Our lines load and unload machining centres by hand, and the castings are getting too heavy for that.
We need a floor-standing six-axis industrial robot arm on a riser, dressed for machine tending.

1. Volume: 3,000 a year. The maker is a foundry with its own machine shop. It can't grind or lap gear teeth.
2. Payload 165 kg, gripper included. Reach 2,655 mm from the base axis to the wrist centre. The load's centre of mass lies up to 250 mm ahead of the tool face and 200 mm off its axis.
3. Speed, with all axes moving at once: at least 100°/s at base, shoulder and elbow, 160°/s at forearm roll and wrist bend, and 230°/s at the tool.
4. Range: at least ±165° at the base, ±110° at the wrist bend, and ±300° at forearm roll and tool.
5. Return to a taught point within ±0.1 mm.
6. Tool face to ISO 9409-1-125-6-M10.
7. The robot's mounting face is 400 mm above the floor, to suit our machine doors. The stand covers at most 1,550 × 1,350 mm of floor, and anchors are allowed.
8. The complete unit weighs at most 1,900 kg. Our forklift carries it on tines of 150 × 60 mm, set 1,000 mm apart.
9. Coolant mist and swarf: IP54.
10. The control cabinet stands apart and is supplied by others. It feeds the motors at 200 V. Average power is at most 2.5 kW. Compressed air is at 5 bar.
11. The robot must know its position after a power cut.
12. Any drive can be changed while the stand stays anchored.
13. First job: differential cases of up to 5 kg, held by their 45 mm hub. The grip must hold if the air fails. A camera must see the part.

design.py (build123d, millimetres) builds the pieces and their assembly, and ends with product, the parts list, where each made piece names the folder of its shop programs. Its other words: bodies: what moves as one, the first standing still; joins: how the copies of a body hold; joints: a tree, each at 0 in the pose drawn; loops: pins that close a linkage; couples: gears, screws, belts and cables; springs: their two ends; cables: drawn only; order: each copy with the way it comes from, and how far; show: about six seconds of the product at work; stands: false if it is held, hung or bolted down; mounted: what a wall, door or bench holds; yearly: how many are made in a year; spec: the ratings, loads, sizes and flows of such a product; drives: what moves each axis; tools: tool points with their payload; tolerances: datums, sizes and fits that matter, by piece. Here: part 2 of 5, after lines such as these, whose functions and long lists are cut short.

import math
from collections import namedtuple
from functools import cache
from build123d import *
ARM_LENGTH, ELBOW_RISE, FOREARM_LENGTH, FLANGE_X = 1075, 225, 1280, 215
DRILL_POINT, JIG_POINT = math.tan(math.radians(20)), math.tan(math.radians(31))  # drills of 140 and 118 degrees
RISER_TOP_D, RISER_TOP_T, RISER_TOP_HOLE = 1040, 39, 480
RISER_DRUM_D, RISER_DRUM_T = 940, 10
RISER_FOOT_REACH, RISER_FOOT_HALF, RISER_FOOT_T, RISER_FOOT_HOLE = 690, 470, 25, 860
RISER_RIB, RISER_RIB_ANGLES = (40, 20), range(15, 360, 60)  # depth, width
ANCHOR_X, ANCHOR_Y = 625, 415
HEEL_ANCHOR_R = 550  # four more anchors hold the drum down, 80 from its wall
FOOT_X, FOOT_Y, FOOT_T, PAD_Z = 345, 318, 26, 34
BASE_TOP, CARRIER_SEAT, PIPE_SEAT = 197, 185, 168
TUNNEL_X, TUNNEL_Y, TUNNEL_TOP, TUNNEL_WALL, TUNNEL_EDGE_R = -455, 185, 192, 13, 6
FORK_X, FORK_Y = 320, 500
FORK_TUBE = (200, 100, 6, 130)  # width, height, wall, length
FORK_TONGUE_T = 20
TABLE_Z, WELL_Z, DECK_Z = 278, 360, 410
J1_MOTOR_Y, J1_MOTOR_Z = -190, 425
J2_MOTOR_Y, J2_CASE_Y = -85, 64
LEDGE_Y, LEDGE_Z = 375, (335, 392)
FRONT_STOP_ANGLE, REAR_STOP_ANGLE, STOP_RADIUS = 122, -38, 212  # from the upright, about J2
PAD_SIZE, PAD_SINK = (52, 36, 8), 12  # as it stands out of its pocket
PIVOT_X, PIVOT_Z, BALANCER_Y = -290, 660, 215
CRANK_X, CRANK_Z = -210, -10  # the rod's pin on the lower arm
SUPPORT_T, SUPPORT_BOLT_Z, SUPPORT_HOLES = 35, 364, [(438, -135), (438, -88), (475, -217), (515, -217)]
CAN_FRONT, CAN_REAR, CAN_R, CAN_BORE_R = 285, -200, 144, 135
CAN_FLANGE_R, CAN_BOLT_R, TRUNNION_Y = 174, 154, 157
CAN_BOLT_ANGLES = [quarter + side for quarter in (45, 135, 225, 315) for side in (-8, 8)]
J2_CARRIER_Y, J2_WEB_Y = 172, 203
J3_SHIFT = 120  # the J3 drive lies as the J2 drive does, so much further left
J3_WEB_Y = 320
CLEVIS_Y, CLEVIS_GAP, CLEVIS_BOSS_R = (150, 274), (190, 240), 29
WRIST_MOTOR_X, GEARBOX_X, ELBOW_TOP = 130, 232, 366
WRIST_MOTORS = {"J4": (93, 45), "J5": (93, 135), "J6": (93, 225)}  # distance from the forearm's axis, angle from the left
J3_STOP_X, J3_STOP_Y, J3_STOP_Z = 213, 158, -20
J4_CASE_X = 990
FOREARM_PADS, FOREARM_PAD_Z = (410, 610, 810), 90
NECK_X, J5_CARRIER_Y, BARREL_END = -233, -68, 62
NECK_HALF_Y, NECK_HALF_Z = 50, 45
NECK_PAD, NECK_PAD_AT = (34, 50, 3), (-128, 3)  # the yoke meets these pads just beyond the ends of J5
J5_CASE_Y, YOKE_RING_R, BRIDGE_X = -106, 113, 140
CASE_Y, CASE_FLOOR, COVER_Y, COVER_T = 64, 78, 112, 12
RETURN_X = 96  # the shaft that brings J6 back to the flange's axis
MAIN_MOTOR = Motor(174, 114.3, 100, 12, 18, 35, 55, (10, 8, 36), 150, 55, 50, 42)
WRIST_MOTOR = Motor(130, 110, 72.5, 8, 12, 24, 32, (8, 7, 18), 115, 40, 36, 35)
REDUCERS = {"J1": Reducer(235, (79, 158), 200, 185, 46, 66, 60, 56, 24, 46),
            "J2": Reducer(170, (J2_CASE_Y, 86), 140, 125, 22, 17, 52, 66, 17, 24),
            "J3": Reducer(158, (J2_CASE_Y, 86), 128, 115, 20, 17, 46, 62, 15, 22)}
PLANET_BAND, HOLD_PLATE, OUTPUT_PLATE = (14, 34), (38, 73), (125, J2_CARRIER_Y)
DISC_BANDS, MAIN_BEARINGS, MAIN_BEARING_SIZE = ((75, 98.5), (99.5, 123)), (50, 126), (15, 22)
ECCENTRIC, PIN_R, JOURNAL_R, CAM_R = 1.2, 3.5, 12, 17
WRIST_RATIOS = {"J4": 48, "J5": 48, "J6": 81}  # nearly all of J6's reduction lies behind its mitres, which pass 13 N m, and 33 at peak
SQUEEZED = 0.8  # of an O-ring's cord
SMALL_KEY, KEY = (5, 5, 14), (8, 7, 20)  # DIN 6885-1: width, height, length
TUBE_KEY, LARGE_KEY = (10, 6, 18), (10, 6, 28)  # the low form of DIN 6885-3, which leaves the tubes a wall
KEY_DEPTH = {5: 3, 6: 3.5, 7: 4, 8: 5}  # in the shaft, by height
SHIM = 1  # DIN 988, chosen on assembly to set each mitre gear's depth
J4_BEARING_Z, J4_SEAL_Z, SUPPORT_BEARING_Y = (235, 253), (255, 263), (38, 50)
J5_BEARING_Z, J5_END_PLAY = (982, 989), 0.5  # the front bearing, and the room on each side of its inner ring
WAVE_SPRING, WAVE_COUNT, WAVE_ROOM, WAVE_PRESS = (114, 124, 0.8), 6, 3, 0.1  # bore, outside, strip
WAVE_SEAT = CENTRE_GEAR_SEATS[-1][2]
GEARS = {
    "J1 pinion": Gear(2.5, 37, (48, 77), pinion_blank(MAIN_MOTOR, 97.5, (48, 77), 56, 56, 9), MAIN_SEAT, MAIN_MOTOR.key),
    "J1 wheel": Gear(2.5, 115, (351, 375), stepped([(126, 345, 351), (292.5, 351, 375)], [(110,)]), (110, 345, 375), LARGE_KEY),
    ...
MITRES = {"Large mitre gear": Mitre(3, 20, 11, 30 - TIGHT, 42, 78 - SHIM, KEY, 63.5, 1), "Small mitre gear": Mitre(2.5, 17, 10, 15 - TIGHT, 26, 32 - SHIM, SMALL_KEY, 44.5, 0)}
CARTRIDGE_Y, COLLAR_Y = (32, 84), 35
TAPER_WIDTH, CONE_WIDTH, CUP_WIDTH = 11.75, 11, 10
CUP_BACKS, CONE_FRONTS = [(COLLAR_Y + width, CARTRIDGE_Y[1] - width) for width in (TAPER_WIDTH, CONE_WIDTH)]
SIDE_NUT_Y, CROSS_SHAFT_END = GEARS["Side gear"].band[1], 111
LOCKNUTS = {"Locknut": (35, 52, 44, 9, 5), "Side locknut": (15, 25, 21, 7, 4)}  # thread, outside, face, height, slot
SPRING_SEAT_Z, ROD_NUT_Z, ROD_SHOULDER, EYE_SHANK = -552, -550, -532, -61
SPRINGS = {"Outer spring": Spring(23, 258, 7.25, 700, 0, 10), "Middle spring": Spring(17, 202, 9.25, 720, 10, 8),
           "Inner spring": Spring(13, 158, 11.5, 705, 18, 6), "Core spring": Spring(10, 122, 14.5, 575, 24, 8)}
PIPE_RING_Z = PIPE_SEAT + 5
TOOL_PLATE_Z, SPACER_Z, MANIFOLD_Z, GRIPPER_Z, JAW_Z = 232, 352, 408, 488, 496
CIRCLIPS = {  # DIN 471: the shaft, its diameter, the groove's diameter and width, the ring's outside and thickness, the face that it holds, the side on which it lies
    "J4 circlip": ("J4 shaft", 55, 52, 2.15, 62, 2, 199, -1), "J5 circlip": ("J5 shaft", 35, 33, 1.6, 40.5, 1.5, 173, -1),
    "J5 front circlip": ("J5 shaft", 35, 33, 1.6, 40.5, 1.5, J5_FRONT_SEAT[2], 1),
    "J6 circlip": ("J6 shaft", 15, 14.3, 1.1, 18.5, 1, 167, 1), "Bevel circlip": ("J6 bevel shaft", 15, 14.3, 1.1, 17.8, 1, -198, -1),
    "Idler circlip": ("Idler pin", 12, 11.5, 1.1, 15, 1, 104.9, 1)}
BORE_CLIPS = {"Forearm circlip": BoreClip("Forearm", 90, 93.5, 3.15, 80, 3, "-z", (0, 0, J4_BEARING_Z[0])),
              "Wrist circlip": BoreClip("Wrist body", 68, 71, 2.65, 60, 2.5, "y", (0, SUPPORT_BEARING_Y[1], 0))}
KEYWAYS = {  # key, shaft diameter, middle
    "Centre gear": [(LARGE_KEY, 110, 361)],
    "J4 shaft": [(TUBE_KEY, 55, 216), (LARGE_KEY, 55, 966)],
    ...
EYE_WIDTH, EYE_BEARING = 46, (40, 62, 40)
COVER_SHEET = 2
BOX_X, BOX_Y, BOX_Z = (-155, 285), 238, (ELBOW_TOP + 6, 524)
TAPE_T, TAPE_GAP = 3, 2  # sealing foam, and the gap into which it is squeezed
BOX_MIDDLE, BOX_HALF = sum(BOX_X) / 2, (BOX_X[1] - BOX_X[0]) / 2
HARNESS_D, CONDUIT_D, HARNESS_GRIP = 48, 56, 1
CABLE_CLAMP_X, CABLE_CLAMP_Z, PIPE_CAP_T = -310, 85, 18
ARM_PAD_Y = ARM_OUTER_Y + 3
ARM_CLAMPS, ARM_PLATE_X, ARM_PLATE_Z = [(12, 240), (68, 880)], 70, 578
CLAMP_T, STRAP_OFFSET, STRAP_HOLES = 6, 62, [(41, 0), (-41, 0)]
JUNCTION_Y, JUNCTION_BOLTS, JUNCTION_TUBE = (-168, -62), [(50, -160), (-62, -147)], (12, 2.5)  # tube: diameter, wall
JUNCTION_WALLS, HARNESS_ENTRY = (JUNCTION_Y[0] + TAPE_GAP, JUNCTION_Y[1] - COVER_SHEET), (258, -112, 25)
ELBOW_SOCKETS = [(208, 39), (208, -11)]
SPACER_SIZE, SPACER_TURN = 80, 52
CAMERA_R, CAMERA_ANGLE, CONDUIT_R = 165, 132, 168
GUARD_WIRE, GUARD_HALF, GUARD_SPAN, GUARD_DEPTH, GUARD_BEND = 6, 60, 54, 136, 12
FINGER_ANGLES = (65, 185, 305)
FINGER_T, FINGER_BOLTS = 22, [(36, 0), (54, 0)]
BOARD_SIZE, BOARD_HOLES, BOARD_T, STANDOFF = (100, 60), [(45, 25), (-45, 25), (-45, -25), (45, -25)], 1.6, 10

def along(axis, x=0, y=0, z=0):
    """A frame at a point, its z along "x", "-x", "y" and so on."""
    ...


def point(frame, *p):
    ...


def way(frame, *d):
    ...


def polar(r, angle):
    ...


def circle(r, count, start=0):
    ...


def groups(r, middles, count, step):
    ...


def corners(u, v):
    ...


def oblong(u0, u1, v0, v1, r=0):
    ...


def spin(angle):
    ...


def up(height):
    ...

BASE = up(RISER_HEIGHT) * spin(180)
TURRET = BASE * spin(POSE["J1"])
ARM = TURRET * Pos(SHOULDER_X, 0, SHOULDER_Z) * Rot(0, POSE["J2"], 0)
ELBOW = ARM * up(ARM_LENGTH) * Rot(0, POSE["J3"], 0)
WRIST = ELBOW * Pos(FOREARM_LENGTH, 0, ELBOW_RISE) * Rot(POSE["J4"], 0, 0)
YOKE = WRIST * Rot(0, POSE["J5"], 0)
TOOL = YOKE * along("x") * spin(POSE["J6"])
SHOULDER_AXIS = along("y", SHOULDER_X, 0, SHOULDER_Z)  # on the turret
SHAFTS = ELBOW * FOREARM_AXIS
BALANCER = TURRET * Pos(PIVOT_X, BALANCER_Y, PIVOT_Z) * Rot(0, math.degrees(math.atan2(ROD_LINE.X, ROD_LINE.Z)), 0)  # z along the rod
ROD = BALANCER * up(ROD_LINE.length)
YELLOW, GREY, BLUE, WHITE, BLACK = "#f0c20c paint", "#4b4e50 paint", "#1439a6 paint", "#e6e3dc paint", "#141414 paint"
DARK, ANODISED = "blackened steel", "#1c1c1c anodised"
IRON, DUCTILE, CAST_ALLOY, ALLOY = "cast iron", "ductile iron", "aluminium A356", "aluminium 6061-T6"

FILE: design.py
MILD, S355, SHEET, C45, SHAFT_STEEL, GEAR_STEEL = "mild steel S235", "structural steel S355", "steel DC01", "steel C45", "alloy steel 42CrMo4", "case-hardening steel 16MnCr5"
PIECES, PLACES, BODY_OF = {}, {}, {}


def listed(name, body, places, entry):
    PIECES[name], PLACES[name] = entry, places if isinstance(places, list) else [places]
    for k in range(len(PLACES[name])):
        BODY_OF[f"{name}-{k + 1}"] = body if isinstance(body, str) else body[k]


def made(name, body, places, material, finish="steel", **more):
    listed(name, body, places, {"folder": name.lower().replace(" ", "_"), "material": material, "finish": finish, **more})


def bought(name, body, places, what, finish="steel", material="steel", **more):
    listed(name, body, places, {"bought": what, "finish": finish, "material": material, **more})


BEARINGS = {}


def bearing(name, what, size, places, inner_body, outer_body):
    BEARINGS[name] = size
    bought(f"{name} inner ring", inner_body, places, what)
    bought(f"{name} outer ring", outer_body, places, what)


SEALS = {}


def shaft_seal(name, body, places, size):
    SEALS[name] = size
    bought(name, body, places, "shaft seal {} x {} x {}".format(*size), "black rubber", "rubber NBR")


def meshed(first, first_teeth, second, second_teeth, contact=None):
    """The second gear's frame, turned so that its teeth lie in the first one's gaps."""
    if contact is None:
        beside = (first.inverse() * second).position * (first_teeth / (first_teeth + second_teeth))
        contact = point(first, beside.X, beside.Y, 0)
    a, b = [math.degrees(math.atan2(p.Y, p.X)) for p in (point(f.inverse(), contact) for f in (first, second))]
    sense = round(way(first, *polar(1, a + 90)).dot(way(second, *polar(1, b + 90))))
    return second * spin(b - (sense * a * first_teeth + 180) / second_teeth)


def key_place(key, d, middle):
    return Pos(d / 2 - KEY_DEPTH[key[1]], 0, middle)


def mitred(first, second, name):
    return meshed(first, MITRES[name].teeth, second, MITRES[name].teeth, first.position + way(first, 0, 0, 1) + way(second, 0, 0, 1))


# riser and base
made("Riser foot", "base", Location(), MILD, BLUE)
made("Riser drum", "base", up(RISER_FOOT_T) * spin(90), MILD, BLUE)
made("Riser top", "base", BASE * up(-RISER_TOP_T), MILD, BLUE)
made("Riser rib", "base", [up(RISER_FOOT_T) * spin(angle) * Pos((RISER_DRUM_D + RISER_RIB[0]) / 2, 0) for angle in RISER_RIB_ANGLES], MILD, BLUE)
ANCHORS = corners(ANCHOR_X, ANCHOR_Y) + circle(HEEL_ANCHOR_R, 4)
bought("Floor anchor", "base", [Pos(x, y, RISER_FOOT_T) for x, y in ANCHORS], "bonded anchor M24 with washer, nut and locknut", "zinc steel")  # drawn above the floor only
made("Base", "base", BASE, IRON, GREY)
FORKS = [BASE * Pos(x, y, PAD_Z) * spin(0 if y > 0 else 180) for x, y in corners(FORK_X, FORK_Y)]
made("Fork tongue", "base", [f * (Location() if k % 2 == 0 else up(FORK_TONGUE_T) * Rot(0, 180, 0)) for k, f in enumerate(FORKS)], MILD, BLACK)
made("Fork pocket", "base", [f * up(FORK_TONGUE_T + FORK_TUBE[1] / 2) for f in FORKS], MILD, BLACK)
EYEBOLT_Y = -140
bought("Eyebolt", "base", [f * Pos(0, EYEBOLT_Y, FORK_TONGUE_T) * spin(55) for f in FORKS], "eyebolt DIN 580 M16", "zinc steel",  # its shank is cut off flush with the tongue
       threads=[{"male": True, "d": 16, "pitch": 2, "from": [0, 0, 0], "to": [0, 0, -20]}])
PANEL = BASE * along("-x", TUNNEL_X, 0, 97)  # x to the left, y down, z out
EARTH_SCREW = (-40, -58)
PANEL_T, SOCKET_X, BATTERY_X, AIR_INLET = 4, (136, 74, 12), -98, (-40, 58)  # power for J1 and J2, power for J3 to J6, signals
made("Connector panel", "base", PANEL, SHEET, GREY)
bought("Base connector", "base", [PANEL * Pos(x, 0, PANEL_T) for x in SOCKET_X], "keyed modular connector size 24B with hood, 500 V 100 A", "#55585b paint", "aluminium", grams=750)
bought("Cable clamp", "base", BASE * Pos(CABLE_CLAMP_X, 0), "split strain-relief block with a rubber insert for each of seven leads", "black plastic", "PA6")
BATTERY = PANEL * Pos(BATTERY_X, 0, PANEL_T)
bought("Battery case", "base", BATTERY, "battery case for 4 D cells in series, 6 V, with contacts", "black plastic", "ABS")
bought("Battery lid", "base", BATTERY * up(38), "lid of the battery case", "black plastic", "ABS")
bought("Cell", "base", [BATTERY * along("y", x, -30.75, 21) for x in (-54, -18, 18, 54)], "alkaline cell LR20 (D) 1.5 V", "#b87333 paint", grams=140)
bought("Air inlet", "base", PANEL * Pos(*AIR_INLET, PANEL_T), "push-in bulkhead union for 10 mm tube", "nickel", "brass",
       threads=[{"male": True, "d": 16, "pitch": 1, "from": [0, 0, 0], "to": [0, 0, -12]}])

# the three main drives
J1_DATUM = along("-z", z=CARRIER_SEAT + J2_CARRIER_Y)
CASES = {"J1": ("turret", TURRET * J1_DATUM), "J2": ("turret", TURRET * SHOULDER_AXIS), "J3": ("elbow", ELBOW * along("y", y=J3_SHIFT))}
CARRIERS = {"J1": ("base", BASE * J1_DATUM), "J2": ("arm", ARM * along("y")), "J3": ("arm", ARM * along("y", 0, J3_SHIFT, ARM_LENGTH))}
CRANKS = {}
for axis, rv in REDUCERS.items():
    (case_body, case), (carrier_body, carrier) = CASES[axis], CARRIERS[axis]
    what = f"two-stage cycloidal reducer for {axis}, {2 * rv.flange_r} across, {rv.pins} pins"
    CRANKS[axis] = [carrier * Pos(*p) for p in circle(rv.sun + rv.planet, 3)]
    bought(f"{axis} reducer case", case_body, case, what, BLACK)
    bought(f"{axis} reducer carrier", carrier_body, carrier, what)
    bought(f"{axis} reducer crank", [f"{axis} crank {k}" for k in (1, 2, 3)], CRANKS[axis], what)
    bought(f"{axis} reducer first disc", f"{axis} first disc", carrier * Pos(ECCENTRIC, 0), what)
    bought(f"{axis} reducer second disc", f"{axis} second disc", carrier * Pos(-ECCENTRIC, 0), what)
    bought(f"{axis} reducer main bearing", case_body, [case * up(w) for w in MAIN_BEARINGS], what)
    bought(f"{axis} reducer lip seal", case_body, case * up(149), what, "black rubber", "rubber NBR")
CENTRE = meshed(CRANKS["J1"][0], REDUCERS["J1"].planet, TURRET, REDUCERS["J1"].sun)

# the wrist's gear trains, from the shafts in the forearm to the reducers
FLIP = Rot(180, 0, 0)
BEVEL, J5_AXIS, J6_AXIS = WRIST * along("-x"), WRIST * along("y"), YOKE * along("x")
J5_SPINDLE = mitred(BEVEL, J5_AXIS * FLIP, "Large mitre gear") * FLIP
CROSS = mitred(BEVEL, YOKE * along("y"), "Small mitre gear")
IDLER = meshed(CROSS, GEARS["Side gear"].teeth, YOKE * along("y", RETURN_X / 2), GEARS["Idler gear"].teeth)
RETURN = meshed(IDLER, GEARS["Idler gear"].teeth, YOKE * along("y", RETURN_X), GEARS["Side gear"].teeth)
J6_SPINDLE = mitred(RETURN, J6_AXIS * up(RETURN_X), "Small mitre gear") * up(-RETURN_X)
NECK = WRIST * along("x")

MOTORS = {"J1": TURRET * along("-z", 0, J1_MOTOR_Y, J1_MOTOR_Z) * spin(180), "J2": CASES["J2"][1] * up(J2_MOTOR_Y), "J3": CASES["J3"][1] * up(J2_MOTOR_Y),
          **{axis: SHAFTS * Pos(*polar(*spot), WRIST_MOTOR_X) for axis, spot in WRIST_MOTORS.items()}}
ROTORS = {"J1": meshed(CENTRE, GEARS["J1 wheel"].teeth, MOTORS["J1"], GEARS["J1 pinion"].teeth),
          **{axis: meshed(CRANKS[axis][0], REDUCERS[axis].planet, MOTORS[axis], REDUCERS[axis].sun) for axis in ("J2", "J3")},
          **{axis: meshed(SHAFTS, GEARS[f"{axis} gear"].teeth, MOTORS[axis], GEARS[f"{axis} pinion"].teeth) for axis in WRIST_MOTORS}}
for kind, axes, hosts, what, grams in (
        ("Main", REDUCERS, ["turret", "turret", "elbow"], "AC servo motor 200 V 5.5 kW 30 N m 4000 rpm, 90 V brake, absolute encoder", (16500, 6000, 5000, 500)),
        ("Wrist", WRIST_MOTORS, "elbow", "AC servo motor 200 V 2.7 kW 12 N m 4000 rpm, 90 V brake, absolute encoder", (6800, 2400, 2200, 400))):
    fixed = [MOTORS[axis] for axis in axes]
    bought(f"{kind} motor stator", hosts, fixed, what, BLACK, grams=grams[0])
    bought(f"{kind} motor rotor", [f"{axis} rotor" for axis in axes], [ROTORS[axis] for axis in axes], what, grams=grams[1])
    bought(f"{kind} motor front bearing", hosts if kind == "Main" else ["elbow", "J5 front bearing", "J6 front bearing"], fixed, what)
    bought(f"{kind} motor rear bearing", hosts if kind == "Main" else ["elbow", "elbow", "J6 rear bearing"], fixed, what)
    bought(f"{kind} motor brake", hosts, fixed, what, BLACK, grams=grams[2])
    bought(f"{kind} motor encoder", hosts, fixed, what, "#c8102e plastic", "PBT", grams=grams[3])

POWER_PLUG = {MAIN_MOTOR: along("-x", -MAIN_MOTOR.square / 2 - 22, 0, -180), WRIST_MOTOR: along("-z", 0, -51, -WRIST_MOTOR.stack - WRIST_MOTOR.brake - 14)}
ENCODER_PLUG = {MAIN_MOTOR: along("-x", -MAIN_MOTOR.cap_r - 10, 0, -226), WRIST_MOTOR: along("-z", z=-WRIST_MOTOR.stack - WRIST_MOTOR.brake - WRIST_MOTOR.cap - 10)}
made("Cable pipe", "base", BASE, C45)
made("Pipe bush", "base", BASE, "acetal (POM)", "white plastic")
bought("Pipe O-ring", "base", BASE * up(PIPE_RING_Z), "O-ring 94 x 3", "black rubber", "rubber NBR")
made("Centre gear", "centre gear", CENTRE, GEAR_STEEL)
made("J1 wheel", "centre gear", CENTRE, GEAR_STEEL)
made("J1 pinion", "J1 rotor", ROTORS["J1"], GEAR_STEEL)
made("Sun pinion", ["J2 rotor", "J3 rotor"], [ROTORS["J2"], ROTORS["J3"]], GEAR_STEEL)
bearing("Centre bearing", "ball bearing 6820, 100 x 125 x 13", (100, 125, 13), [TURRET * up(304), TURRET * up(380)], "centre gear", ["base", "turret"])
bought("Wave spring", "turret", TURRET * up(WAVE_SEAT), f"wave spring washer for a 125 bore, 5 high when free, 300 N at {WAVE_ROOM}", DARK, "spring steel", flexible=True)
shaft_seal("Pipe seal", "turret", TURRET * up(DECK_Z - 12), (85, 110, 12))
bought("Pipe cap", "turret", TURRET * up(DECK_Z), "split cable entry, IP65, with a strain-relieving rubber insert for each of seven leads", "black plastic", "PA6")
made("Turret", "turret", TURRET, DUCTILE, YELLOW)


def stop_frame(angle, side):
    """On the face of a J2 stop lug: x away from the axis, y into the lug."""
    return SHOULDER_AXIS * spin(angle) * up(25) * Rot(0 if side > 0 else 180, 0, 0) * Pos(0, PAD_SIZE[2], 0)


J2_STOPS = [stop_frame(FRONT_STOP_ANGLE, 1), stop_frame(REAR_STOP_ANGLE, -1)]
J2_PADS = [lug * along("-y", STOP_RADIUS) for lug in J2_STOPS]
J3_PAD = along("-z", J3_STOP_X, J3_STOP_Y, J3_STOP_Z) * spin(90)
bought("Stop pad", ["turret", "turret", "elbow"], [*[TURRET * pad for pad in J2_PADS], ELBOW * J3_PAD], "rubber buffer 52 x 36 x 20, 90 Shore A", "black rubber", "rubber NBR")

# balancer
made("Balancer support", "turret", TURRET, DUCTILE, YELLOW)
made("Balancer housing", "balancer", BALANCER, DUCTILE, YELLOW)
made("Balancer front", "balancer", BALANCER, DUCTILE, YELLOW)
made("Balancer cover", "balancer", BALANCER * along("-z", z=CAN_REAR), SHEET, YELLOW)
made("Guide bush", "balancer", BALANCER, "phosphor bronze", "bronze")
bought("Rod wiper", "balancer", BALANCER * up(323), "metal-cased wiper 45 x 53 x 4", "black rubber", "rubber NBR")
made("Balancer rod", "rod", ROD, SHAFT_STEEL, "chrome")
made("Rod eye", "rod", ROD, DUCTILE, YELLOW)
made("Spring seat", "rod", ROD, C45)
made("Spring guide", "balancer", BALANCER, C45)
bought("Rod nut", "rod", ROD * along("-z", z=ROD_NUT_Z), "self-locking nut DIN 985 M30x2", DARK, threads=[{"male": False, "d": 30, "pitch": 2, "from": [0, 0, 0], "to": [0, 0, 30]}])
EYE_LOCK = along("y", 0, EYE_WIDTH / 2 - 1, -48)
listed("Eye set screw", "rod", ROD * EYE_LOCK, {"bought": "ISO4026 M6x10", "finish": DARK})  # keeps the rod from unscrewing
for name, spring in SPRINGS.items():
    made(name, "balancer", ROD * up(SPRING_SEAT_Z + spring.step), "spring steel", DARK)
PIVOTS = [TURRET * Pos(PIVOT_X, BALANCER_Y, PIVOT_Z) * along(side) * up(LEDGE_Y + SUPPORT_T - BALANCER_Y) for side in ("y", "-y")]
ROD_PIN = ARM * along("y", CRANK_X, CLEVIS_Y[1], CRANK_Z)
made("Pivot pin", "turret", PIVOTS, SHAFT_STEEL, DARK)
made("Rod pin", "arm", ROD_PIN, SHAFT_STEEL, DARK)
bearing("Pivot bearing", "needle bearing NA4906 U, sealed on its outer side, 30 x 47 x 17", (30, 47, 17), [p * up(-55) for p in PIVOTS], "turret", "balancer")
bearing("Eye bearing", "sealed needle bearing NA6908 UU, oil hole in the inner ring, 40 x 62 x 40", EYE_BEARING, ROD * along("y", y=-EYE_BEARING[2] / 2), "arm", "rod")
# The washers stop the needle bearings' rings along their pins
made("Eye washer", "arm", [ROD * along(side) * up(EYE_BEARING[2] / 2 + 0.1) for side in ("y", "-y")], "phosphor bronze", "bronze")
bought("Pivot washer", "turret", [p * up(-37.8) for p in PIVOTS], "support washer DIN 988, 40 x 50 x 2.5")

# arm, elbow, forearm
made("Lower arm", "arm", ARM, DUCTILE, YELLOW)
made("Elbow housing", "elbow", ELBOW, CAST_ALLOY, YELLOW)
made("Forearm", "elbow", SHAFTS, CAST_ALLOY, YELLOW)
for axis in WRIST_MOTORS:
    made(f"{axis} pinion", f"{axis} rotor", ROTORS[axis], GEAR_STEEL)
    made(f"{axis} gear", f"{axis} shaft", SHAFTS, GEAR_STEEL)
    made(f"{axis} shaft", f"{axis} shaft", SHAFTS, SHAFT_STEEL)
# Each ball bearing has one ring pressed; the other slides on its seat.
bearing("J4 shaft bearing", "sealed ball bearing 6011-2RS C3, 55 x 90 x 18", (55, 90, 18), SHAFTS * up(J4_BEARING_Z[0]), "J4 shaft", "elbow")
bearing("J5 shaft bearing", "sealed ball bearing 6807-2RS C3, 35 x 47 x 7", (35, 47, 7), [SHAFTS * up(194), SHAFTS * up(J5_BEARING_Z[0])], "J5 shaft", "J4 shaft")
bearing("Small bearing", "tapered roller bearing 30202, 15 x 35 x 11.75", (15, 35, TAPER_WIDTH), [f * back for f in (CROSS, RETURN) for back in (up(COLLAR_Y), up(CARTRIDGE_Y[1]) * FLIP)],
        ["cross shaft", "cross shaft", "return shaft", "return shaft"], "yoke")
bearing("J6 shaft bearing", "BEARING 6902", (15, 28, 7), SHAFTS * up(145), "J6 shaft", "elbow")
shaft_seal("J4 shaft seal", "elbow", SHAFTS * up(J4_SEAL_Z[0]), (60, 80, 8))
shaft_seal("J5 shaft seal", "J4 shaft", SHAFTS * up(992), (35, 47, 7))
shaft_seal("J6 shaft seal", "J5 shaft", SHAFTS * up(169), (15, 25, 5))
shaft_seal("Bevel seal", "J5 shaft", NECK * up(-202) * FLIP, (15, 24, 7))

# wrist
for axis, parts in {"J4": (("elbow", SHAFTS), ("wrist", NECK * up(-FOREARM_LENGTH)), ("J4 shaft", SHAFTS)),
                    "J5": (("yoke", YOKE * along("y")), ("wrist", J5_AXIS), ("J5 input", J5_SPINDLE)),
                    "J6": (("yoke", J6_AXIS), ("flange", TOOL), ("J6 input", J6_SPINDLE))}.items():
    for part, finish, (body, frame) in zip(("case", "carrier", "input"), (BLACK, DARK, "steel"), parts):
        bought(f"{axis} reducer {part}", body, frame, f"sealed cycloidal reducer for {axis}, ratio {WRIST_RATIOS[axis]}, with main bearings", finish)
made("Wrist body", "wrist", WRIST, CAST_ALLOY, YELLOW)
bought("Neck pad", "wrist", [WRIST * Pos(*NECK_PAD_AT) * side * up(NECK_HALF_Z + 1) for side in (Location(), FLIP)], "rubber pad {} x {} x {}, 90 Shore A".format(*NECK_PAD), "black rubber", "rubber NBR")
for axis, steel in (("J5", SHAFT_STEEL), ("J6", GEAR_STEEL)):
    made(f"{axis} coupling", f"{axis} shaft", SHAFTS, SHAFT_STEEL)
    made(f"{axis} bevel shaft", f"{axis} shaft", NECK, steel)
made("Large mitre gear", ["J5 shaft", "J5 input"], [BEVEL, J5_SPINDLE * FLIP], GEAR_STEEL)
made("Small mitre gear", ["J6 shaft", "cross shaft", "return shaft", "J6 input"], [BEVEL, CROSS, RETURN, J6_SPINDLE * up(RETURN_X)], GEAR_STEEL)
for name, mitre in MITRES.items():
    bought(name.replace("mitre gear", "shim"), [BODY_OF[f"{name}-{k + 1}"] for k in range(len(PLACES[name]))], [place * up(mitre.back) for place in PLACES[name]],
           f"shim DIN 988, {mitre.bore:.0f} x {1.4 * mitre.bore:.0f} x {SHIM}")
bearing("Neck bearing", "ball bearing 6207, 35 x 72 x 17", (35, 72, 17), [NECK * up(-101), NECK * up(-152)], "J5 shaft", "wrist")
shaft_seal("Neck seal", "wrist", NECK * up(-166) * FLIP, (32, 52, 7))
bought("Retainer O-ring", "wrist", NECK * up(-220), "O-ring 66 x 3", "black rubber", "rubber NBR")
bought("Needle bearing", "J5 shaft", NECK * up(-54), "drawn cup needle bearing HK1516, 15 x 21 x 16")
bought("Thrust bearing", "J6 shaft", BEVEL * up(32), "needle thrust bearing AXK1528 with its washers LS1528 and AS1528")
bearing("Thin bearing", "sealed ball bearing 6802-2RS C3, 15 x 24 x 5", (15, 24, 5), [SHAFTS * up(214), SHAFTS * up(973), NECK * up(-198)], "J6 shaft", "J5 shaft")
bought("Thin bearing cage", "J6 shaft cage", PLACES["Thin bearing inner ring"], PIECES["Thin bearing inner ring"]["bought"])
made("Inner spacer", "J5 shaft", NECK, C45)
made("Outer spacer", "wrist", NECK, C45)
made("Bearing retainer", "wrist", NECK, C45)
bought("Locknut", "J5 shaft", NECK * up(-161), "slotted locknut with locking insert KMK 7, M35x1.5", threads=[{"male": False, "d": 35, "pitch": 1.5, "from": [0, 0, 0], "to": [0, 0, 9]}])
made("Wrist yoke", "yoke", YOKE, CAST_ALLOY, YELLOW)
made("Wrist cap", "yoke", YOKE * along("y"), CAST_ALLOY, YELLOW)
made("Side cover", "yoke", YOKE, CAST_ALLOY, YELLOW)
made("Cartridge", "yoke", [YOKE * along("y", x) for x in (0, RETURN_X)], C45)
made("Cross shaft", ["cross shaft", "return shaft"], [CROSS, RETURN], SHAFT_STEEL)
made("Side gear", ["cross shaft", "return shaft"], [CROSS, RETURN], GEAR_STEEL)
made("Cone spacer", ["cross shaft", "return shaft"], [CROSS, RETURN], C45)
bought("Setting shim", ["cross shaft", "return shaft"], [f * up(CONE_FRONTS[1] - SHIM) for f in (CROSS, RETURN)], f"ground shim 15 x 21 x {SHIM}, from a set in steps of 0.02")
bought("Side locknut", ["cross shaft", "return shaft"], [f * up(SIDE_NUT_Y + LOCKNUTS["Side locknut"][3]) * FLIP for f in (CROSS, RETURN)], "self-locking slotted locknut, M15x1",
       threads=[{"male": False, "d": 15, "pitch": 1, "from": [0, 0, 0], "to": [0, 0, LOCKNUTS["Side locknut"][3]]}])
made("Idler gear", "idler", IDLER, GEAR_STEEL)
made("Idler pin", "yoke", IDLER, SHAFT_STEEL)
bearing("Idler bearing", "double-row ball bearing 3201 C3, 12 x 32 x 15.9", (12, 32, 15.9), IDLER * up(89), "yoke", "idler")
bearing("Support bearing", "ball bearing 6909 C3, 45 x 68 x 12", (45, 68, 12), J5_AXIS * up(SUPPORT_BEARING_Y[0]), "yoke", "wrist")
shaft_seal("Wrist seal", "wrist", J5_AXIS * up(54.5), (45, 68, 7))
made("Tool flange", "flange", TOOL, C45, DARK)

# The connector panel, the flanges of forearm and cartridges, the side cover and the wrist cap are laid in liquid flange sealant, which isn't drawn
O_RINGS = {}  # in grooves of the flanges of motors and reducers: mean radius, cord, height of the face, side to which it looks
for host, size in {"Main motor stator": (63, 3.1, 0, 1), "Wrist motor stator": (59, 2.4, 0, 1), "J1 reducer case": (205, 3.1, 79, -1), "J1 reducer carrier": (174, 3.1, J2_CARRIER_Y, 1),
                   "J2 reducer case": (143.2, 2.4, J2_CASE_Y, -1), "J3 reducer case": (133, 3.1, J2_CASE_Y, -1), "J4 reducer case": (102.6, 2, J4_CASE_X, -1),
                   "J5 reducer case": (94.6, 2, J5_CASE_Y, 1), "J6 reducer case": (64, 2, BRIDGE_X, -1), "J2 reducer carrier": (100, 2.4, J2_CARRIER_Y, 1),
                   "J3 reducer carrier": (81.5, 2, J2_CARRIER_Y, 1), "J4 reducer carrier": (50, 2, FOREARM_LENGTH + NECK_X, 1), "J5 reducer carrier": (50, 2, J5_CARRIER_Y, 1)}.items():
    O_RINGS[host] = size
    bought(f"{host} O-ring", [BODY_OF[f"{host}-{k + 1}"] for k in range(len(PLACES[host]))], PLACES[host], f"O-ring {2 * size[0] - size[1]:.0f} x {size[1]}", "black rubber", "rubber NBR")

for name, (shaft, d, *_, thickness, seat, side) in CIRCLIPS.items():
    bought(name, [BODY_OF[f"{shaft}-{k + 1}"] for k in range(len(PLACES[shaft]))], [place * along("z" if side > 0 else "-z", z=seat) for place in PLACES[shaft]],
           f"circlip DIN 471, {d} x {thickness}", DARK, "spring steel", flexible=True)
for name, clip in BORE_CLIPS.items():
    bought(name, BODY_OF[f"{clip.housing}-1"], PLACES[clip.housing][0] * along(clip.axis, *clip.at), f"circlip DIN 472, {clip.d} x {clip.thickness}", DARK, "spring steel", flexible=True)

KEYED = {}  # each shaft's copy: its keys
for name, size in (("Small key", SMALL_KEY), ("Key", KEY), ("Tube key", TUBE_KEY), ("Large key", LARGE_KEY)):
    seats = [(f"{shaft}-{k + 1}", place * key_place(*keyway)) for shaft, ways in KEYWAYS.items() for k, place in enumerate(PLACES[shaft]) for keyway in ways if keyway[0] == size]
    bought(name, [BODY_OF[shaft] for shaft, _ in seats], [place for _, place in seats], "parallel key DIN 6885, {} x {} x {}".format(*size))
    for k, (shaft, _) in enumerate(seats):
        KEYED.setdefault(shaft, []).append(f"{name}-{k + 1}")

# covers and harness
POSTS = {"turret": [MOTORS["J2"] * Pos(0, y) * FLIP for y in (108, -108)], "elbow": [MOTORS["J3"] * Pos(-100, y) * FLIP for y in (45, -45)]}
made("Cover post", ["turret", "turret", "elbow", "elbow"], POSTS["turret"] + POSTS["elbow"], "free-cutting steel 11SMnPb30", "zinc steel")
for name in ("Shoulder hood", "Shoulder plate", "Hood stay"):
    made(name, "turret", TURRET, SHEET, YELLOW)
for name in ("Elbow hood", "Elbow back", "Elbow cheek", "Junction hood", "Junction back", "Junction plate"):
    made(name, "elbow", ELBOW, SHEET, YELLOW)
bought("Junction gasket", "elbow", ELBOW, f"self-adhesive EPDM foam tape 5 x {TAPE_T}", "black rubber", "foam")
bought("Harness grommet", "elbow", ELBOW * along("x", *HARNESS_ENTRY), "split slanting grommet for an 80 x 56 cut-out", "black rubber", "rubber EPDM")
made("Turret bracket", "turret", TURRET, S355, YELLOW)

made("Elbow bracket", "elbow", ELBOW, S355, YELLOW)
made("Arm plate", "arm", ARM * along("y", ARM_PLATE_X, ARM_PAD_Y, ARM_PLATE_Z) * spin(90), SHEET, YELLOW)
made("Clamp plate", "arm", [ARM * along("y", x, ARM_PAD_Y, z) * spin(turn) for (x, z), turn in zip(ARM_CLAMPS, (90, -90))], SHEET, YELLOW)
STRAPS = [*[p * Pos(0, STRAP_OFFSET, CLAMP_T) for p in PLACES["Clamp plate"]], TURRET * along("-z", 130, 351, 515) * spin(90), ELBOW * along("-z", 246, 275, 224)]
made("Harness strap", ["arm", "arm", "turret", "elbow"], STRAPS, SHEET, YELLOW)
bought("Strap liner", ["arm", "arm", "turret", "elbow"], STRAPS, f"split rubber clamp insert for {HARNESS_D} mm", "black rubber", "rubber EPDM")
bought("Elbow connector", "elbow", [ELBOW * along("-y", x, JUNCTION_Y[0] - COVER_SHEET, z) * spin(turn) for (x, z), turn in zip(ELBOW_SOCKETS, (0, 180))],
       "keyed rectangular connector size 6B with cover", "#8d9194 paint", "aluminium", grams=180)
made("Junction spacer", "elbow", [ELBOW * along("-y", y=JUNCTION_WALLS[1]) * Pos(*p) for p in JUNCTION_BOLTS], MILD, YELLOW)
JUNCTION_BLOCK, JUNCTION_NOSE = ELBOW * along("-y", 152, JUNCTION_WALLS[1], -2), oblong(-38, 38, 9, 68, 3)
bought("Junction block", "elbow", JUNCTION_BLOCK, "gasketed bulkhead connector frame, IP65: keyed plugs for four motors, their encoders and the tool, 500 V 100 A, and an air coupling", "#8d9194 plastic", "PA6")
EE_SOCKET = ELBOW * Pos(231.5, -105, -65) * Rot(0, 90 + math.degrees(math.atan2(53, 90)), 0) * up(1)
bought("Tool socket", "elbow", EE_SOCKET, "keyed round connector, 24 poles, with plug", "black plastic", "PA6", grams=90)

# service box and conduit
made("Box plate", "elbow", ELBOW * up(ELBOW_TOP), MILD, YELLOW)
made("Service box", "elbow", ELBOW, SHEET, WHITE)
made("Box side", "elbow", [ELBOW * Pos(BOX_MIDDLE, 0) * spin(turn) for turn in (0, 180)], SHEET, WHITE)
made("Box lid", "elbow", ELBOW * up(BOX_Z[1] - COVER_SHEET), SHEET, WHITE)
bought("Lid gasket", "elbow", PLACES["Box lid"], f"self-adhesive EPDM foam tape 20 x {TAPE_T}", "black rubber", "foam")
BOX_FLOOR = ELBOW * up(BOX_Z[0] + COVER_SHEET)
BLANK_HOLE = along("y", -25, BOX_Y, 448)
bought("Blanking plug", "elbow", [side * BLANK_HOLE for side in PLACES["Box side"]], "blanking grommet for a 50 hole", "#c9c8c4 plastic", "rubber EPDM")
BOX_INLETS, JUNCTION_OUTLET, GROMMET_D = [(170, -200), (250, -200)], (180, -76), 16
bought("Grommet", "elbow", [*[ELBOW * along("-z", *p, BOX_Z[0]) for p in BOX_INLETS], ELBOW * along("-y", JUNCTION_OUTLET[0], JUNCTION_Y[0] - COVER_SHEET, JUNCTION_OUTLET[1])],
       "cable grommet for a 16 hole", "black rubber", "rubber EPDM")
VALVES = BOX_FLOOR * Pos(40, -190)
bought("Valve terminal", "elbow", VALVES, "valve terminal with two 3/2 solenoid valves 24 V 1 W", "#9aa0a6 paint", "aluminium", grams=600)
BOARDS = {"Battery board": ("base", PANEL * Pos(BATTERY_X, 0, PANEL_T) * FLIP), "Tool board": ("elbow", ELBOW * Pos(60, 60, BOX_Z[0]))}
for name, (body, frame) in BOARDS.items():
    made(name, body, frame * up(STANDOFF), "FR4", "green")
listed("Standoff", [body for body, _ in BOARDS.values() for _ in BOARD_HOLES], [frame * Pos(*p) for _, frame in BOARDS.values() for p in BOARD_HOLES], {"bought": f"STANDOFF M3x{STANDOFF}"})
GLAND = ELBOW * along("x", BOX_X[1], -48, 447)
CONDUIT_END = TOOL * along("-z", CONDUIT_R, 0, TOOL_PLATE_Z)
GLAND_SLEEVE = 20  # holds the conduit's ribs and lets it turn; above it the gland opens like a trumpet
bought("Conduit gland", ["elbow", "flange"], [GLAND, CONDUIT_END], "flanged swivel gland with trumpet for corrugated conduit NW 48", "black plastic", "PA6")
# The conduit slides through both holders, and the front one swings after it.
HOLDER, SWIVEL = ELBOW * Pos(565, 0, ELBOW_RISE + FOREARM_PAD_Z + 6), ELBOW * Pos(1110, 0, 495) * spin(30)
HOLDER_RISE, SWIVEL_STUD = 46, (10, 16)
bought("Conduit holder", "elbow", HOLDER, "sliding holder for corrugated conduit NW 48", "black plastic", "PA6")
bought("Swivel holder", "elbow", SWIVEL, "sliding holder for corrugated conduit NW 48 on a swivel foot with a steel stud M10", "black plastic", "PA6",
       threads=[{"male": True, "d": SWIVEL_STUD[0], "pitch": 1.5, "from": [0, 0, 0], "to": [0, 0, -SWIVEL_STUD[1]]}])
made("Conduit plate", "elbow", ELBOW, MILD, WHITE)

# tooling
COLUMN, CAMERA = TOOL * spin(SPACER_TURN), TOOL * spin(CAMERA_ANGLE) * up(TOOL_PLATE_Z)
JAWS = ["jaw 1", "jaw 2", "jaw 3"]
made("Tool plate", "flange", TOOL, ALLOY, ANODISED)
made("Tool spacer", "flange", COLUMN, ALLOY, "aluminium")
made("Manifold", "flange", COLUMN, ALLOY, ANODISED)
GRIPPER_PORTS, AIR_Z, PORT_RING = [(14, 8), (-14, 8)], 372, (7, 1.5)  # to open and to close; the ring's bore and cord
AIR_PORTS = [COLUMN * along("y", x, SPACER_SIZE / 2, AIR_Z) * spin(225) for x, _ in GRIPPER_PORTS]
DISTRIBUTOR, DISTRIBUTOR_PLUGS = COLUMN * along("x", SPACER_SIZE / 2, -18, 378), [along("-x", -62, y, 12) for y in (-18, 12)]
bought("Sensor distributor", "flange", DISTRIBUTOR, "distributor for three sensors, 24 V, with M12 plugs for supply and signals", "black plastic", "PA6", grams=110)
bought("Port O-ring", "flange", [COLUMN * Pos(*p, MANIFOLD_Z - SQUEEZED * PORT_RING[1] / 2) for p in GRIPPER_PORTS], "ORING {}x{}".format(*PORT_RING), "black rubber", "rubber NBR")
bought("Air fitting", "flange", AIR_PORTS, "push-in elbow with flow control, M10x1, for 8 mm tube", "nickel", "brass", threads=[{"male": True, "d": 10, "pitch": 1, "from": [0, 0, 0], "to": [0, 0, -6]}])
GRIPPER = "three-jaw gripper size 125: pneumatic cylinder with wedge drive, 3000 N at 6 bar, and a spring that keeps the grip without air"
bought("Gripper body", "flange", TOOL * spin(FINGER_ANGLES[0]), GRIPPER, "#8a8672 paint", "aluminium", grams=2300)
bought("Gripper jaw", JAWS, [TOOL * spin(a) for a in FINGER_ANGLES], GRIPPER, grams=130)
made("Finger", JAWS, PLACES["Gripper jaw"], SHAFT_STEEL, DARK)
bought("Workpiece", "flange", TOOL * spin(110), "differential case, the part being handled", "#6d6a66 paint", IRON, prop=True)
made("Conduit bracket", "flange", TOOL * up(TOOL_PLATE_Z), S355, WHITE)
made("Camera bracket", "flange", CAMERA, S355, BLACK)
made("Guard bow", "flange", [CAMERA * Pos(CAMERA_R + x, 0, 4) for x in (-GUARD_SPAN, GUARD_SPAN)], S355, BLACK)
made("Guard rail", "flange", [CAMERA * Pos(CAMERA_R, 0, z) for z in (24, 108)], S355, BLACK)
bought("Camera", "flange", CAMERA * Pos(CAMERA_R, 0, 4), "vision camera with lens and ring light, 24 V 8 W", "black plastic", "aluminium", grams=650)

# ================================================================ screws and their holes
PITCH = {3: 0.5, 4: 0.7, 5: 0.8, 6: 1, 8: 1.25, 10: 1.5, 12: 1.75, 16: 2, 20: 2.5}
CLEARANCE = {3: 3.2, 4: 4.5, 5: 5.5, 6: 6.6, 8: 9, 10: 11, 12: 13.5, 16: 17.5, 20: 24}
HEAD = {3: 5.5, 4: 7, 5: 8.5, 6: 10, 8: 13, 10: 16, 12: 18, 16: 24, 20: 30}  # ISO 4762
SOCKET = {3: 2.5, 4: 3, 5: 4, 6: 5, 8: 6, 10: 8, 12: 10, 16: 14, 20: 17}
COUNTERBORE = {4: 8, 5: 10, 6: 11, 8: 14, 10: 18, 12: 20, 16: 26, 20: 38}
WASHER = {8: (16, 1.6), 12: (24, 2.5)}  # ISO 7089; at full preload they press on the aluminium with 230 MPa
Hole = namedtuple("Hole", "at d depth kind pitch tip", defaults=("plain", None, DRILL_POINT))  # at: the mouth, z pointing out; kind: plain, flat, ream or tap
HOLES, SCREWS = {name: [] for name in PIECES}, {}


def holes(piece, frame, points, d, depth, kind="plain", pitch=None, tip=DRILL_POINT):
    HOLES[piece] += [Hole(frame * Pos(*p), d, depth, kind, pitch or PITCH.get(d), tip) for p in points]


def screws(name, body, frames, points, size, grip, through=(), into=None, sink=0, sheet=None, washer=False):
    """Socket screws (diameter, length) that bear on the frames, and the holes that they need. Copies of a piece take those of the first frame."""
    frames, (d, length) = frames if isinstance(frames, list) else [frames], size
    SCREWS[name], entry = (*size, washer), {"bought": f"ISO4762 M{d}x{length}", "finish": DARK}
    if washer:
        length -= WASHER[d][1]
        entry.update(bought=f"socket screw M{d}x{size[1]}, class 12.9, with captive hardened washer", material="steel",
                     threads=[{"male": True, "d": d, "pitch": PITCH[d], "from": [0, 0, 0], "to": [0, 0, -length]}])
    listed(name, body if isinstance(body, str) else [b for b in body for _ in points], [f * Pos(*p) for f in frames for p in points], entry)
    for piece in (*through, *filter(None, [into])):
        for frame in frames if len(PLACES[piece]) == 1 else frames[:1]:
            frame = PLACES[piece][0].inverse() * frame
            if piece == into:
                holes(piece, frame * up(-grip), points, d, sheet or math.ceil(length - grip + 1.5 * PITCH[d]), "tap")
                continue
            holes(piece, frame, points, CLEARANCE[d], grip)
            if sink:
                holes(piece, frame * up(sink), points, WASHER[d][0] + 2 if washer else COUNTERBORE[d], sink, "flat")


def clinched(name, body, frames, points, size, grip, through, into, sheet):
    """Screws into self-clinching nuts on the far side of a sheet."""
    screws(f"{name} screw", body, frames, points, size, grip, through)
    listed(f"{name} nut", body, [p * up(-grip - sheet) * FLIP for p in PLACES[f"{name} screw"]], {"bought": f"CLINCH M{size[0]}"})
    NUTS[f"{name} nut"] = size[0], into
    for place in PLACES[f"{name} screw"][:len(PLACES[f"{name} screw"]) // len(PLACES[into])]:
        holes(into, PLACES[into][0].inverse() * place * up(-grip), ONE, CLINCH[size[0]][0], sheet)


def dowel(name, frame, size, held, holder, other):
    """A pin that clocks a flange. The frame lies on the joint; so much of the pin is pressed into the piece behind it."""
    d, length = DOWELS[name] = size
    listed(name, BODY_OF[f"{holder}-1"], frame * up(-held), {"bought": f"ISO2338 {d}x{length}"})
    holes(holder, PLACES[holder][0].inverse() * frame, ONE, d, held + 1, "ream", tip=JIG_POINT)
    holes(other, PLACES[other][0].inverse() * frame * FLIP, ONE, d, length - held + 2, "ream", tip=JIG_POINT)


def diamond_dowel(name, frame, holder, other):
    """A dowel beside a close pilot. Its head is relieved along the frame's x, toward the pilot, so that it bears only round the axis."""
    dowel(name, frame, DIAMOND_PIN, DIAMOND_SHANK, holder, other)
    PIECES[name] = {"bought": "hardened diamond locating pin {} x {}, shank m6, head {}".format(*DIAMOND_PIN, DIAMOND_HEAD_D), "finish": "steel", "material": "steel"}


def plugs(name, d, pitch, *ports, what="taper screw plug DIN 906"):
    """Plugs or nipples, which seal in their taper threads, in the grease ports (piece, mouth, depth of the way behind it)."""
    PLUGS[name] = d
    bought(name, [BODY_OF[f"{piece}-1"] for piece, *_ in ports for _ in PLACES[piece]], [place * mouth for piece, mouth, _ in ports for place in PLACES[piece]], f"{what} M{d}x{pitch}", DARK,
           threads=[{"male": True, "d": d, "pitch": pitch, "from": [0, 0, 0], "to": [0, 0, -PLUG_LENGTH]}])
    for piece, mouth, depth in ports:
        holes(piece, mouth, ONE, d, PLUG_LENGTH + 2 * pitch, "tap", pitch)
        holes(piece, mouth, ONE * bool(depth), d - pitch, depth, tip=JIG_POINT)


CLINCH = {3: (4.2, 6.3, 1.5), 4: (5.4, 7.9, 2), 6: (8.7, 11, 4)}  # shank, body, height
NUTS, DOWELS, PLUGS, PLUG_LENGTH = {}, {}, {}, 8
DIAMOND_PIN, DIAMOND_SHANK, DIAMOND_HEAD_D, DIAMOND_HEAD = (8, 20), 12, 7.85, [(3.5, 0), (0, 6), (-3.5, 0), (0, -6)]
ONE = [(0, 0)]
PIN_BOLTS, FORK_BOLTS = circle(33, 4, 45), [(-2, -238), (-36, -210)]
BASE_BOLTS, BASE_WASHER = corners(305, 195) + corners(222, 268), (21, 37, 3)
listed("Base washer", "base", [BASE * Pos(*p, PAD_Z) for p in BASE_BOLTS], {"bought": "ISO7089 M20", "finish": DARK})
screws("Base bolt", "base", BASE * up(PAD_Z + BASE_WASHER[2]), BASE_BOLTS, (20, 65), PAD_Z + BASE_WASHER[2], into="Riser top", sheet=RISER_TOP_T)
holes("Base", up(PAD_Z), BASE_BOLTS, CLEARANCE[20], PAD_Z)
holes("Base", up(PAD_Z + 8), BASE_BOLTS, COUNTERBORE[20], 8, "flat")
BASE_JACKS = [(322, 160), (322, -160)]  # spot-faced threads for jacking screws
holes("Base", up(PAD_Z), BASE_JACKS, 12, PAD_Z, "tap")
holes("Base", up(PAD_Z + 8), BASE_JACKS, 30, 8, "flat")
screws("Fork screw", "base", [f * Pos(x * (-1) ** k, y, FORK_TONGUE_T) for k, f in enumerate(FORKS) for x, y in FORK_BOLTS], ONE, (16, 45), FORK_TONGUE_T, into="Base", sheet=PAD_Z)
holes("Fork tongue", up(FORK_TONGUE_T), FORK_BOLTS, CLEARANCE[16], FORK_TONGUE_T)
holes("Fork tongue", up(FORK_TONGUE_T), [(0, EYEBOLT_Y)], 16, FORK_TONGUE_T, "tap")
screws("Panel screw", "base", PANEL * up(PANEL_T), corners(171, 60) + [(0, 80), (0, -80)], (6, 12), PANEL_T, ["Connector panel"], "Base")
screws("Connector screw", "base", [p * up(5) for p in PLACES["Base connector"]], corners(16, 65), (4, 10), 5, ["Base connector"], "Connector panel", sheet=PANEL_T)
screws("Battery screw", "base", BATTERY * up(41), [(0, 38), (0, -38)], (4, 45), 41, ["Battery case", "Battery lid"], "Connector panel", sheet=PANEL_T)
clinched("Earth", "base", PANEL * up(PANEL_T), [EARTH_SCREW], (6, 10), 0, [], "Connector panel", PANEL_T)  # on bare metal; its ring lugs aren't drawn
holes("Connector panel", up(PANEL_T), [AIR_INLET], 16, PANEL_T, "tap", 1)
screws("Board screw", ["base", "elbow"], [PLACES[name][0] * up(BOARD_T) for name in BOARDS], BOARD_HOLES, (3, 8), BOARD_T)
screws("Cable clamp screw", "base", BASE * along("-z", CABLE_CLAMP_X, 24, 7), [(0, 55), (0, -55)], (6, 20), TUNNEL_WALL - 7, ["Base"], "Cable clamp", 7)
screws("Pipe cap screw", "turret", TURRET * up(DECK_Z + PIPE_CAP_T), circle(65, 4), (5, 25), PIPE_CAP_T, ["Pipe cap"], "Turret")  # clear of the rib above
# J1 is bolted from above on both sides, so that turret and reducer lift off the installed base.
# The carrier's screws pass through its posts into blind holes, which keeps the floor of the grease bath shut
J1_CARRIER_SINK = 19
J1_CARRIER_GRIP = OUTPUT_PLATE[1] - HOLD_PLATE[0] - J1_CARRIER_SINK
screws("J1 carrier screw", "base", BASE * up(CARRIER_SEAT + J1_CARRIER_GRIP), groups(126, (60, 180, 300), 4, 14), (16, 140), J1_CARRIER_GRIP, ["J1 reducer carrier"], "Base", J1_CARRIER_SINK)
# The case has a screw every 10 degrees, but for the motor's seat, the pedestal and the ribs. Beside the widest gap, 20 kN m take 20 of a screw's 70 kN of preload.
J1_BOLT_R, J1_BOLT_ANGLES, J1_BUTTRESS_ANGLES = 217, (30, *range(60, 161, 10), *range(190, 241, 10), 300, 310), (320,)
screws("J1 case screw", "turret", TURRET * up(WELL_Z), [polar(J1_BOLT_R, a) for a in J1_BOLT_ANGLES + J1_BUTTRESS_ANGLES], (12, 100), WELL_Z - TABLE_Z, ["Turret"], "J1 reducer case")
for angles, sink in ((J1_BOLT_ANGLES, 10), (J1_BUTTRESS_ANGLES, 20)):
    holes("Turret", up(WELL_Z + sink), [polar(J1_BOLT_R, a) for a in angles], COUNTERBORE[12], sink, "flat")
screws("J1 motor screw", "turret", MOTORS["J1"] * FLIP * up(MAIN_MOTOR.flange), circle(MAIN_MOTOR.bolt_r, 4, 45), (12, 35), MAIN_MOTOR.flange, ["Main motor stator"], "Turret")
screws("J2 motor screw", "turret", MOTORS["J2"] * FLIP * up(MAIN_MOTOR.flange), circle(MAIN_MOTOR.bolt_r, 4, 45), (12, 35), MAIN_MOTOR.flange, into="Turret")
screws("J3 motor screw", "elbow", MOTORS["J3"] * FLIP * up(MAIN_MOTOR.flange), circle(MAIN_MOTOR.bolt_r, 4, 45), (12, 40), MAIN_MOTOR.flange, into="Elbow housing")
screws("Wrist motor screw", "elbow", [MOTORS[axis] * FLIP * up(WRIST_MOTOR.flange) for axis in WRIST_MOTORS], circle(WRIST_MOTOR.bolt_r, 4, 45), (8, 25), WRIST_MOTOR.flange, ["Wrist motor stator"], "Elbow housing")
# The pinions' screws go in with thread locker; all others are class 12.9, and their preload locks them.
for axis, top, size in (("J1", 68, (8, 30)), ("J2", 121, (8, 80)), ("J3", 121, (8, 80)), ("J4", 86, (6, 65)), ("J5", 60, (6, 40)), ("J6", 39, (6, 20))):
    screws(f"{axis} pinion screw", f"{axis} rotor", ROTORS[axis] * up(top), ONE, size, 0)
holes("Main motor rotor", up(MAIN_MOTOR.reach), ONE, 8, 20, "tap")
holes("Wrist motor rotor", up(WRIST_MOTOR.reach), ONE, 6, 15, "tap")
screws("J2 case screw", "turret", CASES["J2"][1] * up(86), circle(153, 24, 7.5), (12, 45), 22, ["J2 reducer case"], "Turret")
holes("Turret", SHOULDER_AXIS * up(-66) * FLIP, [p for p in circle(153, 24, 7.5) if p[0] > -80], 10.2, 24)
screws("J2 output screw", "arm", CARRIERS["J2"][1] * up(J2_WEB_Y), groups(112, (60, 180, 300), 11, 10), (12, 45), J2_WEB_Y - J2_CARRIER_Y, ["Lower arm"], "J2 reducer carrier")
screws("J3 case screw", "elbow", CASES["J3"][1] * up(86), circle(145, 16, 11.25), (12, 45), 22, ["J3 reducer case"], "Elbow housing")
screws("J3 output screw", "arm", CARRIERS["J3"][1] * up(J3_WEB_Y - J3_SHIFT), groups(103, (60, 180, 300), 5, 16) + groups(90, (60, 180, 300), 6, 16), (10, 45), J3_WEB_Y - J3_SHIFT - J2_CARRIER_Y, ["Lower arm"], "J3 reducer carrier")
screws("Support screw", "turret", TURRET * along("y", 0, LEDGE_Y + 20, SUPPORT_BOLT_Z), [(0, x) for x in (-222, -194, -166, 38, 66, 94)], (12, 40), 20, ["Balancer support"], "Turret", 13)
SUPPORT_DOWELS = [along("y", x, LEDGE_Y, SUPPORT_BOLT_Z) for x in (-138, 10)]  # carry the springs' pull beside the screws' friction
listed("Support dowel", "turret", [TURRET * seat * up(-20) for seat in SUPPORT_DOWELS], {"bought": "ISO2338 16x35"})
for seat in SUPPORT_DOWELS:
    holes("Turret", seat, ONE, 16, 22, "ream", tip=JIG_POINT)
    holes("Balancer support", seat * FLIP, ONE, 16.03, 18, "ream", tip=JIG_POINT)  # a slip fit, from an oversize reamer
screws("Outer pivot screw", "turret", PIVOTS[0] * up(3), PIN_BOLTS, (6, 16), 3, ["Pivot pin"], "Balancer support", 5)
screws("Inner pivot screw", "turret", PIVOTS[1] * up(3), PIN_BOLTS, (6, 16), 3, into="Turret")
screws("Rod pin screw", "arm", ROD_PIN * up(3), PIN_BOLTS, (6, 16), 3, ["Rod pin"], "Lower arm", 5)
screws("Balancer screw", "balancer", BALANCER * up(CAN_FRONT + 22), [polar(CAN_BOLT_R, a) for a in CAN_BOLT_ANGLES], (12, 40), 22, ["Balancer front"], "Balancer housing", 10)
screws("Balancer cover screw", "balancer", PLACES["Balancer cover"][0] * up(4), circle(64, 4, 45), (6, 12), 4, ["Balancer cover"], "Balancer housing")
screws("Forearm screw", "elbow", SHAFTS * up(252), circle(121, 12), (12, 45), 20, ["Forearm"], "Elbow housing", washer=True)
dowel("Forearm dowel", SHAFTS * Pos(*polar(121, 285), GEARBOX_X), (10, 24), 14, "Elbow housing", "Forearm")
screws("J4 case screw", "elbow", SHAFTS * up(1016), circle(110, 20, 9), (8, 45), 26, ["J4 reducer case"], "Forearm")

screws("J4 output screw", "wrist", NECK * up(-203), groups(79, (0, 120, 240), 7, 12), (8, 45), 30, ["Wrist body"], "J4 reducer carrier", washer=True)
diamond_dowel("J4 dowel", NECK * spin(60) * Pos(79, 0, NECK_X) * FLIP, "Wrist body", "J4 reducer carrier")
screws("J5 output screw", "wrist", J5_AXIS * up(-46), groups(75, (90,), 9, 12.5) + groups(75, (209, -29), 3, 12.5), (8, 35), 22, ["Wrist body"], "J5 reducer carrier", 7, washer=True)
diamond_dowel("J5 dowel", J5_AXIS * spin(10) * Pos(75, 0, J5_CARRIER_Y) * FLIP, "Wrist body", "J5 reducer carrier")  # where the yoke leaves the flange's back free for an anvil
screws("J5 case screw", "yoke", YOKE * along("-y", y=-121), circle(102, 12), (8, 30), 15, ["J5 reducer case"], "Wrist yoke", 9)
screws("Cap screw", "yoke", YOKE * along("-y", y=-140), circle(105, 4, 45), (6, 20), 10, ["Wrist cap"], "J5 reducer case", 6)
screws("Cartridge screw", "yoke", [p * up(CARTRIDGE_Y[1]) for p in PLACES["Cartridge"]], circle(27.5, 4, 45), (4, 14), 6, ["Cartridge"], "Wrist yoke")
screws("Side cover screw", "yoke", YOKE * along("y", y=COVER_Y + 7), [(0, -55), *[(side * z, x) for side in (1, -1) for x, z in ((6, 50), (62, 52), (126, 43))]], (6, 16), 7, ["Side cover"], "Wrist yoke", 6)
holes("Wrist yoke", along("y", RETURN_X / 2, CASE_FLOOR), ONE, 25, CASE_FLOOR - CASE_Y, "ream")
screws("J6 case screw", "yoke", J6_AXIS * up(160), groups(95, (36, 144, 216, 324), 2, 18), (8, 35), 20, ["J6 reducer case"], "Wrist yoke", 8)
screws("Flange screw", "flange", TOOL * up(206), groups(50, range(30, 360, 60), 2, 24), (8, 20), 9, ["Tool flange"], "J6 reducer carrier", 9)
screws("Tool screw", "flange", TOOL * up(221), circle(62.5, 6), (10, 20), 6, ["Tool plate"], "Tool flange", 11)
DOWEL = [polar(62.5, 90)]  # ISO 9409-1: midway between two threads
listed("Tool dowel", "flange", TOOL * Pos(*DOWEL[0], FLANGE_X - 10), {"bought": "ISO2338 10x20"})
holes("Tool flange", up(FLANGE_X), DOWEL, 10, 21, "ream")
holes("Tool plate", up(TOOL_PLATE_Z), DOWEL, 10, 17, "ream")
screws("Spacer screw", "flange", COLUMN * up(SPACER_Z - 55), circle(28, 4), (8, 80), 65, ["Tool spacer"], "Tool plate", 55)
screws("Manifold screw", "flange", COLUMN * up(MANIFOLD_Z - 10), corners(30, 30), (8, 60), 46, ["Manifold"], "Tool spacer", 10)
for inlet in AIR_PORTS:
    inlet = COLUMN.inverse() * inlet
    holes("Manifold", inlet, ONE, 10, 8, "tap", 1)
    holes("Manifold", inlet, ONE, 5, SPACER_SIZE / 2 - 6)
holes("Manifold", up(MANIFOLD_Z), GRIPPER_PORTS, 5, MANIFOLD_Z - AIR_Z)
holes("Manifold", up(MANIFOLD_Z), GRIPPER_PORTS, PORT_RING[0] + 2 * PORT_RING[1], SQUEEZED * PORT_RING[1], "flat")
holes("Gripper body", PLACES["Gripper body"][0].inverse() * COLUMN * along("-z", z=MANIFOLD_Z), GRIPPER_PORTS, 5, 6)
screws("Gripper screw", "flange", PLACES["Gripper body"][0] * up(MANIFOLD_Z + 55), circle(28, 3, 60), (8, 70), 55, ["Gripper body"], "Manifold", 25)
screws("Distributor screw", "flange", DISTRIBUTOR * up(24), [(14, 18), (14, -18)], (4, 35), 24, ["Sensor distributor"], "Manifold")
screws("Finger screw", JAWS, [p * up(514) for p in PLACES["Finger"]], FINGER_BOLTS, (6, 30), 18, into="Gripper jaw")
holes("Finger", along("-z", z=JAW_Z), FINGER_BOLTS, CLEARANCE[6], 18)
holes("Finger", up(572), FINGER_BOLTS, COUNTERBORE[6], 16)
BRACKET_BOLTS = groups(76, (0,), 2, 24)
screws("Conduit bracket screw", "flange", TOOL * up(TOOL_PLATE_Z + 4), BRACKET_BOLTS, (6, 16), 4, ["Conduit bracket"], "Tool plate")
screws("Camera bracket screw", "flange", CAMERA * up(4), groups(77, (0,), 2, 46), (6, 16), 4, ["Camera bracket"], "Tool plate")
screws("Camera screw", "flange", CAMERA * Pos(CAMERA_R, 0) * FLIP, corners(18, 20), (4, 10), 4, ["Camera bracket"], "Camera")
screws("Conduit end screw", "flange", CONDUIT_END * FLIP * up(4), corners(29, 29), (5, 16), 4, ["Conduit bracket"])
screws("Gland screw", "elbow", GLAND * FLIP * up(COVER_SHEET), corners(29, 29), (5, 14), COVER_SHEET, ["Service box"], "Conduit gland")
screws("Holder screw", "elbow", HOLDER * up(10), [(0, 48), (0, -48)], (6, 16), 10, ["Conduit holder"], "Conduit plate", sheet=6)
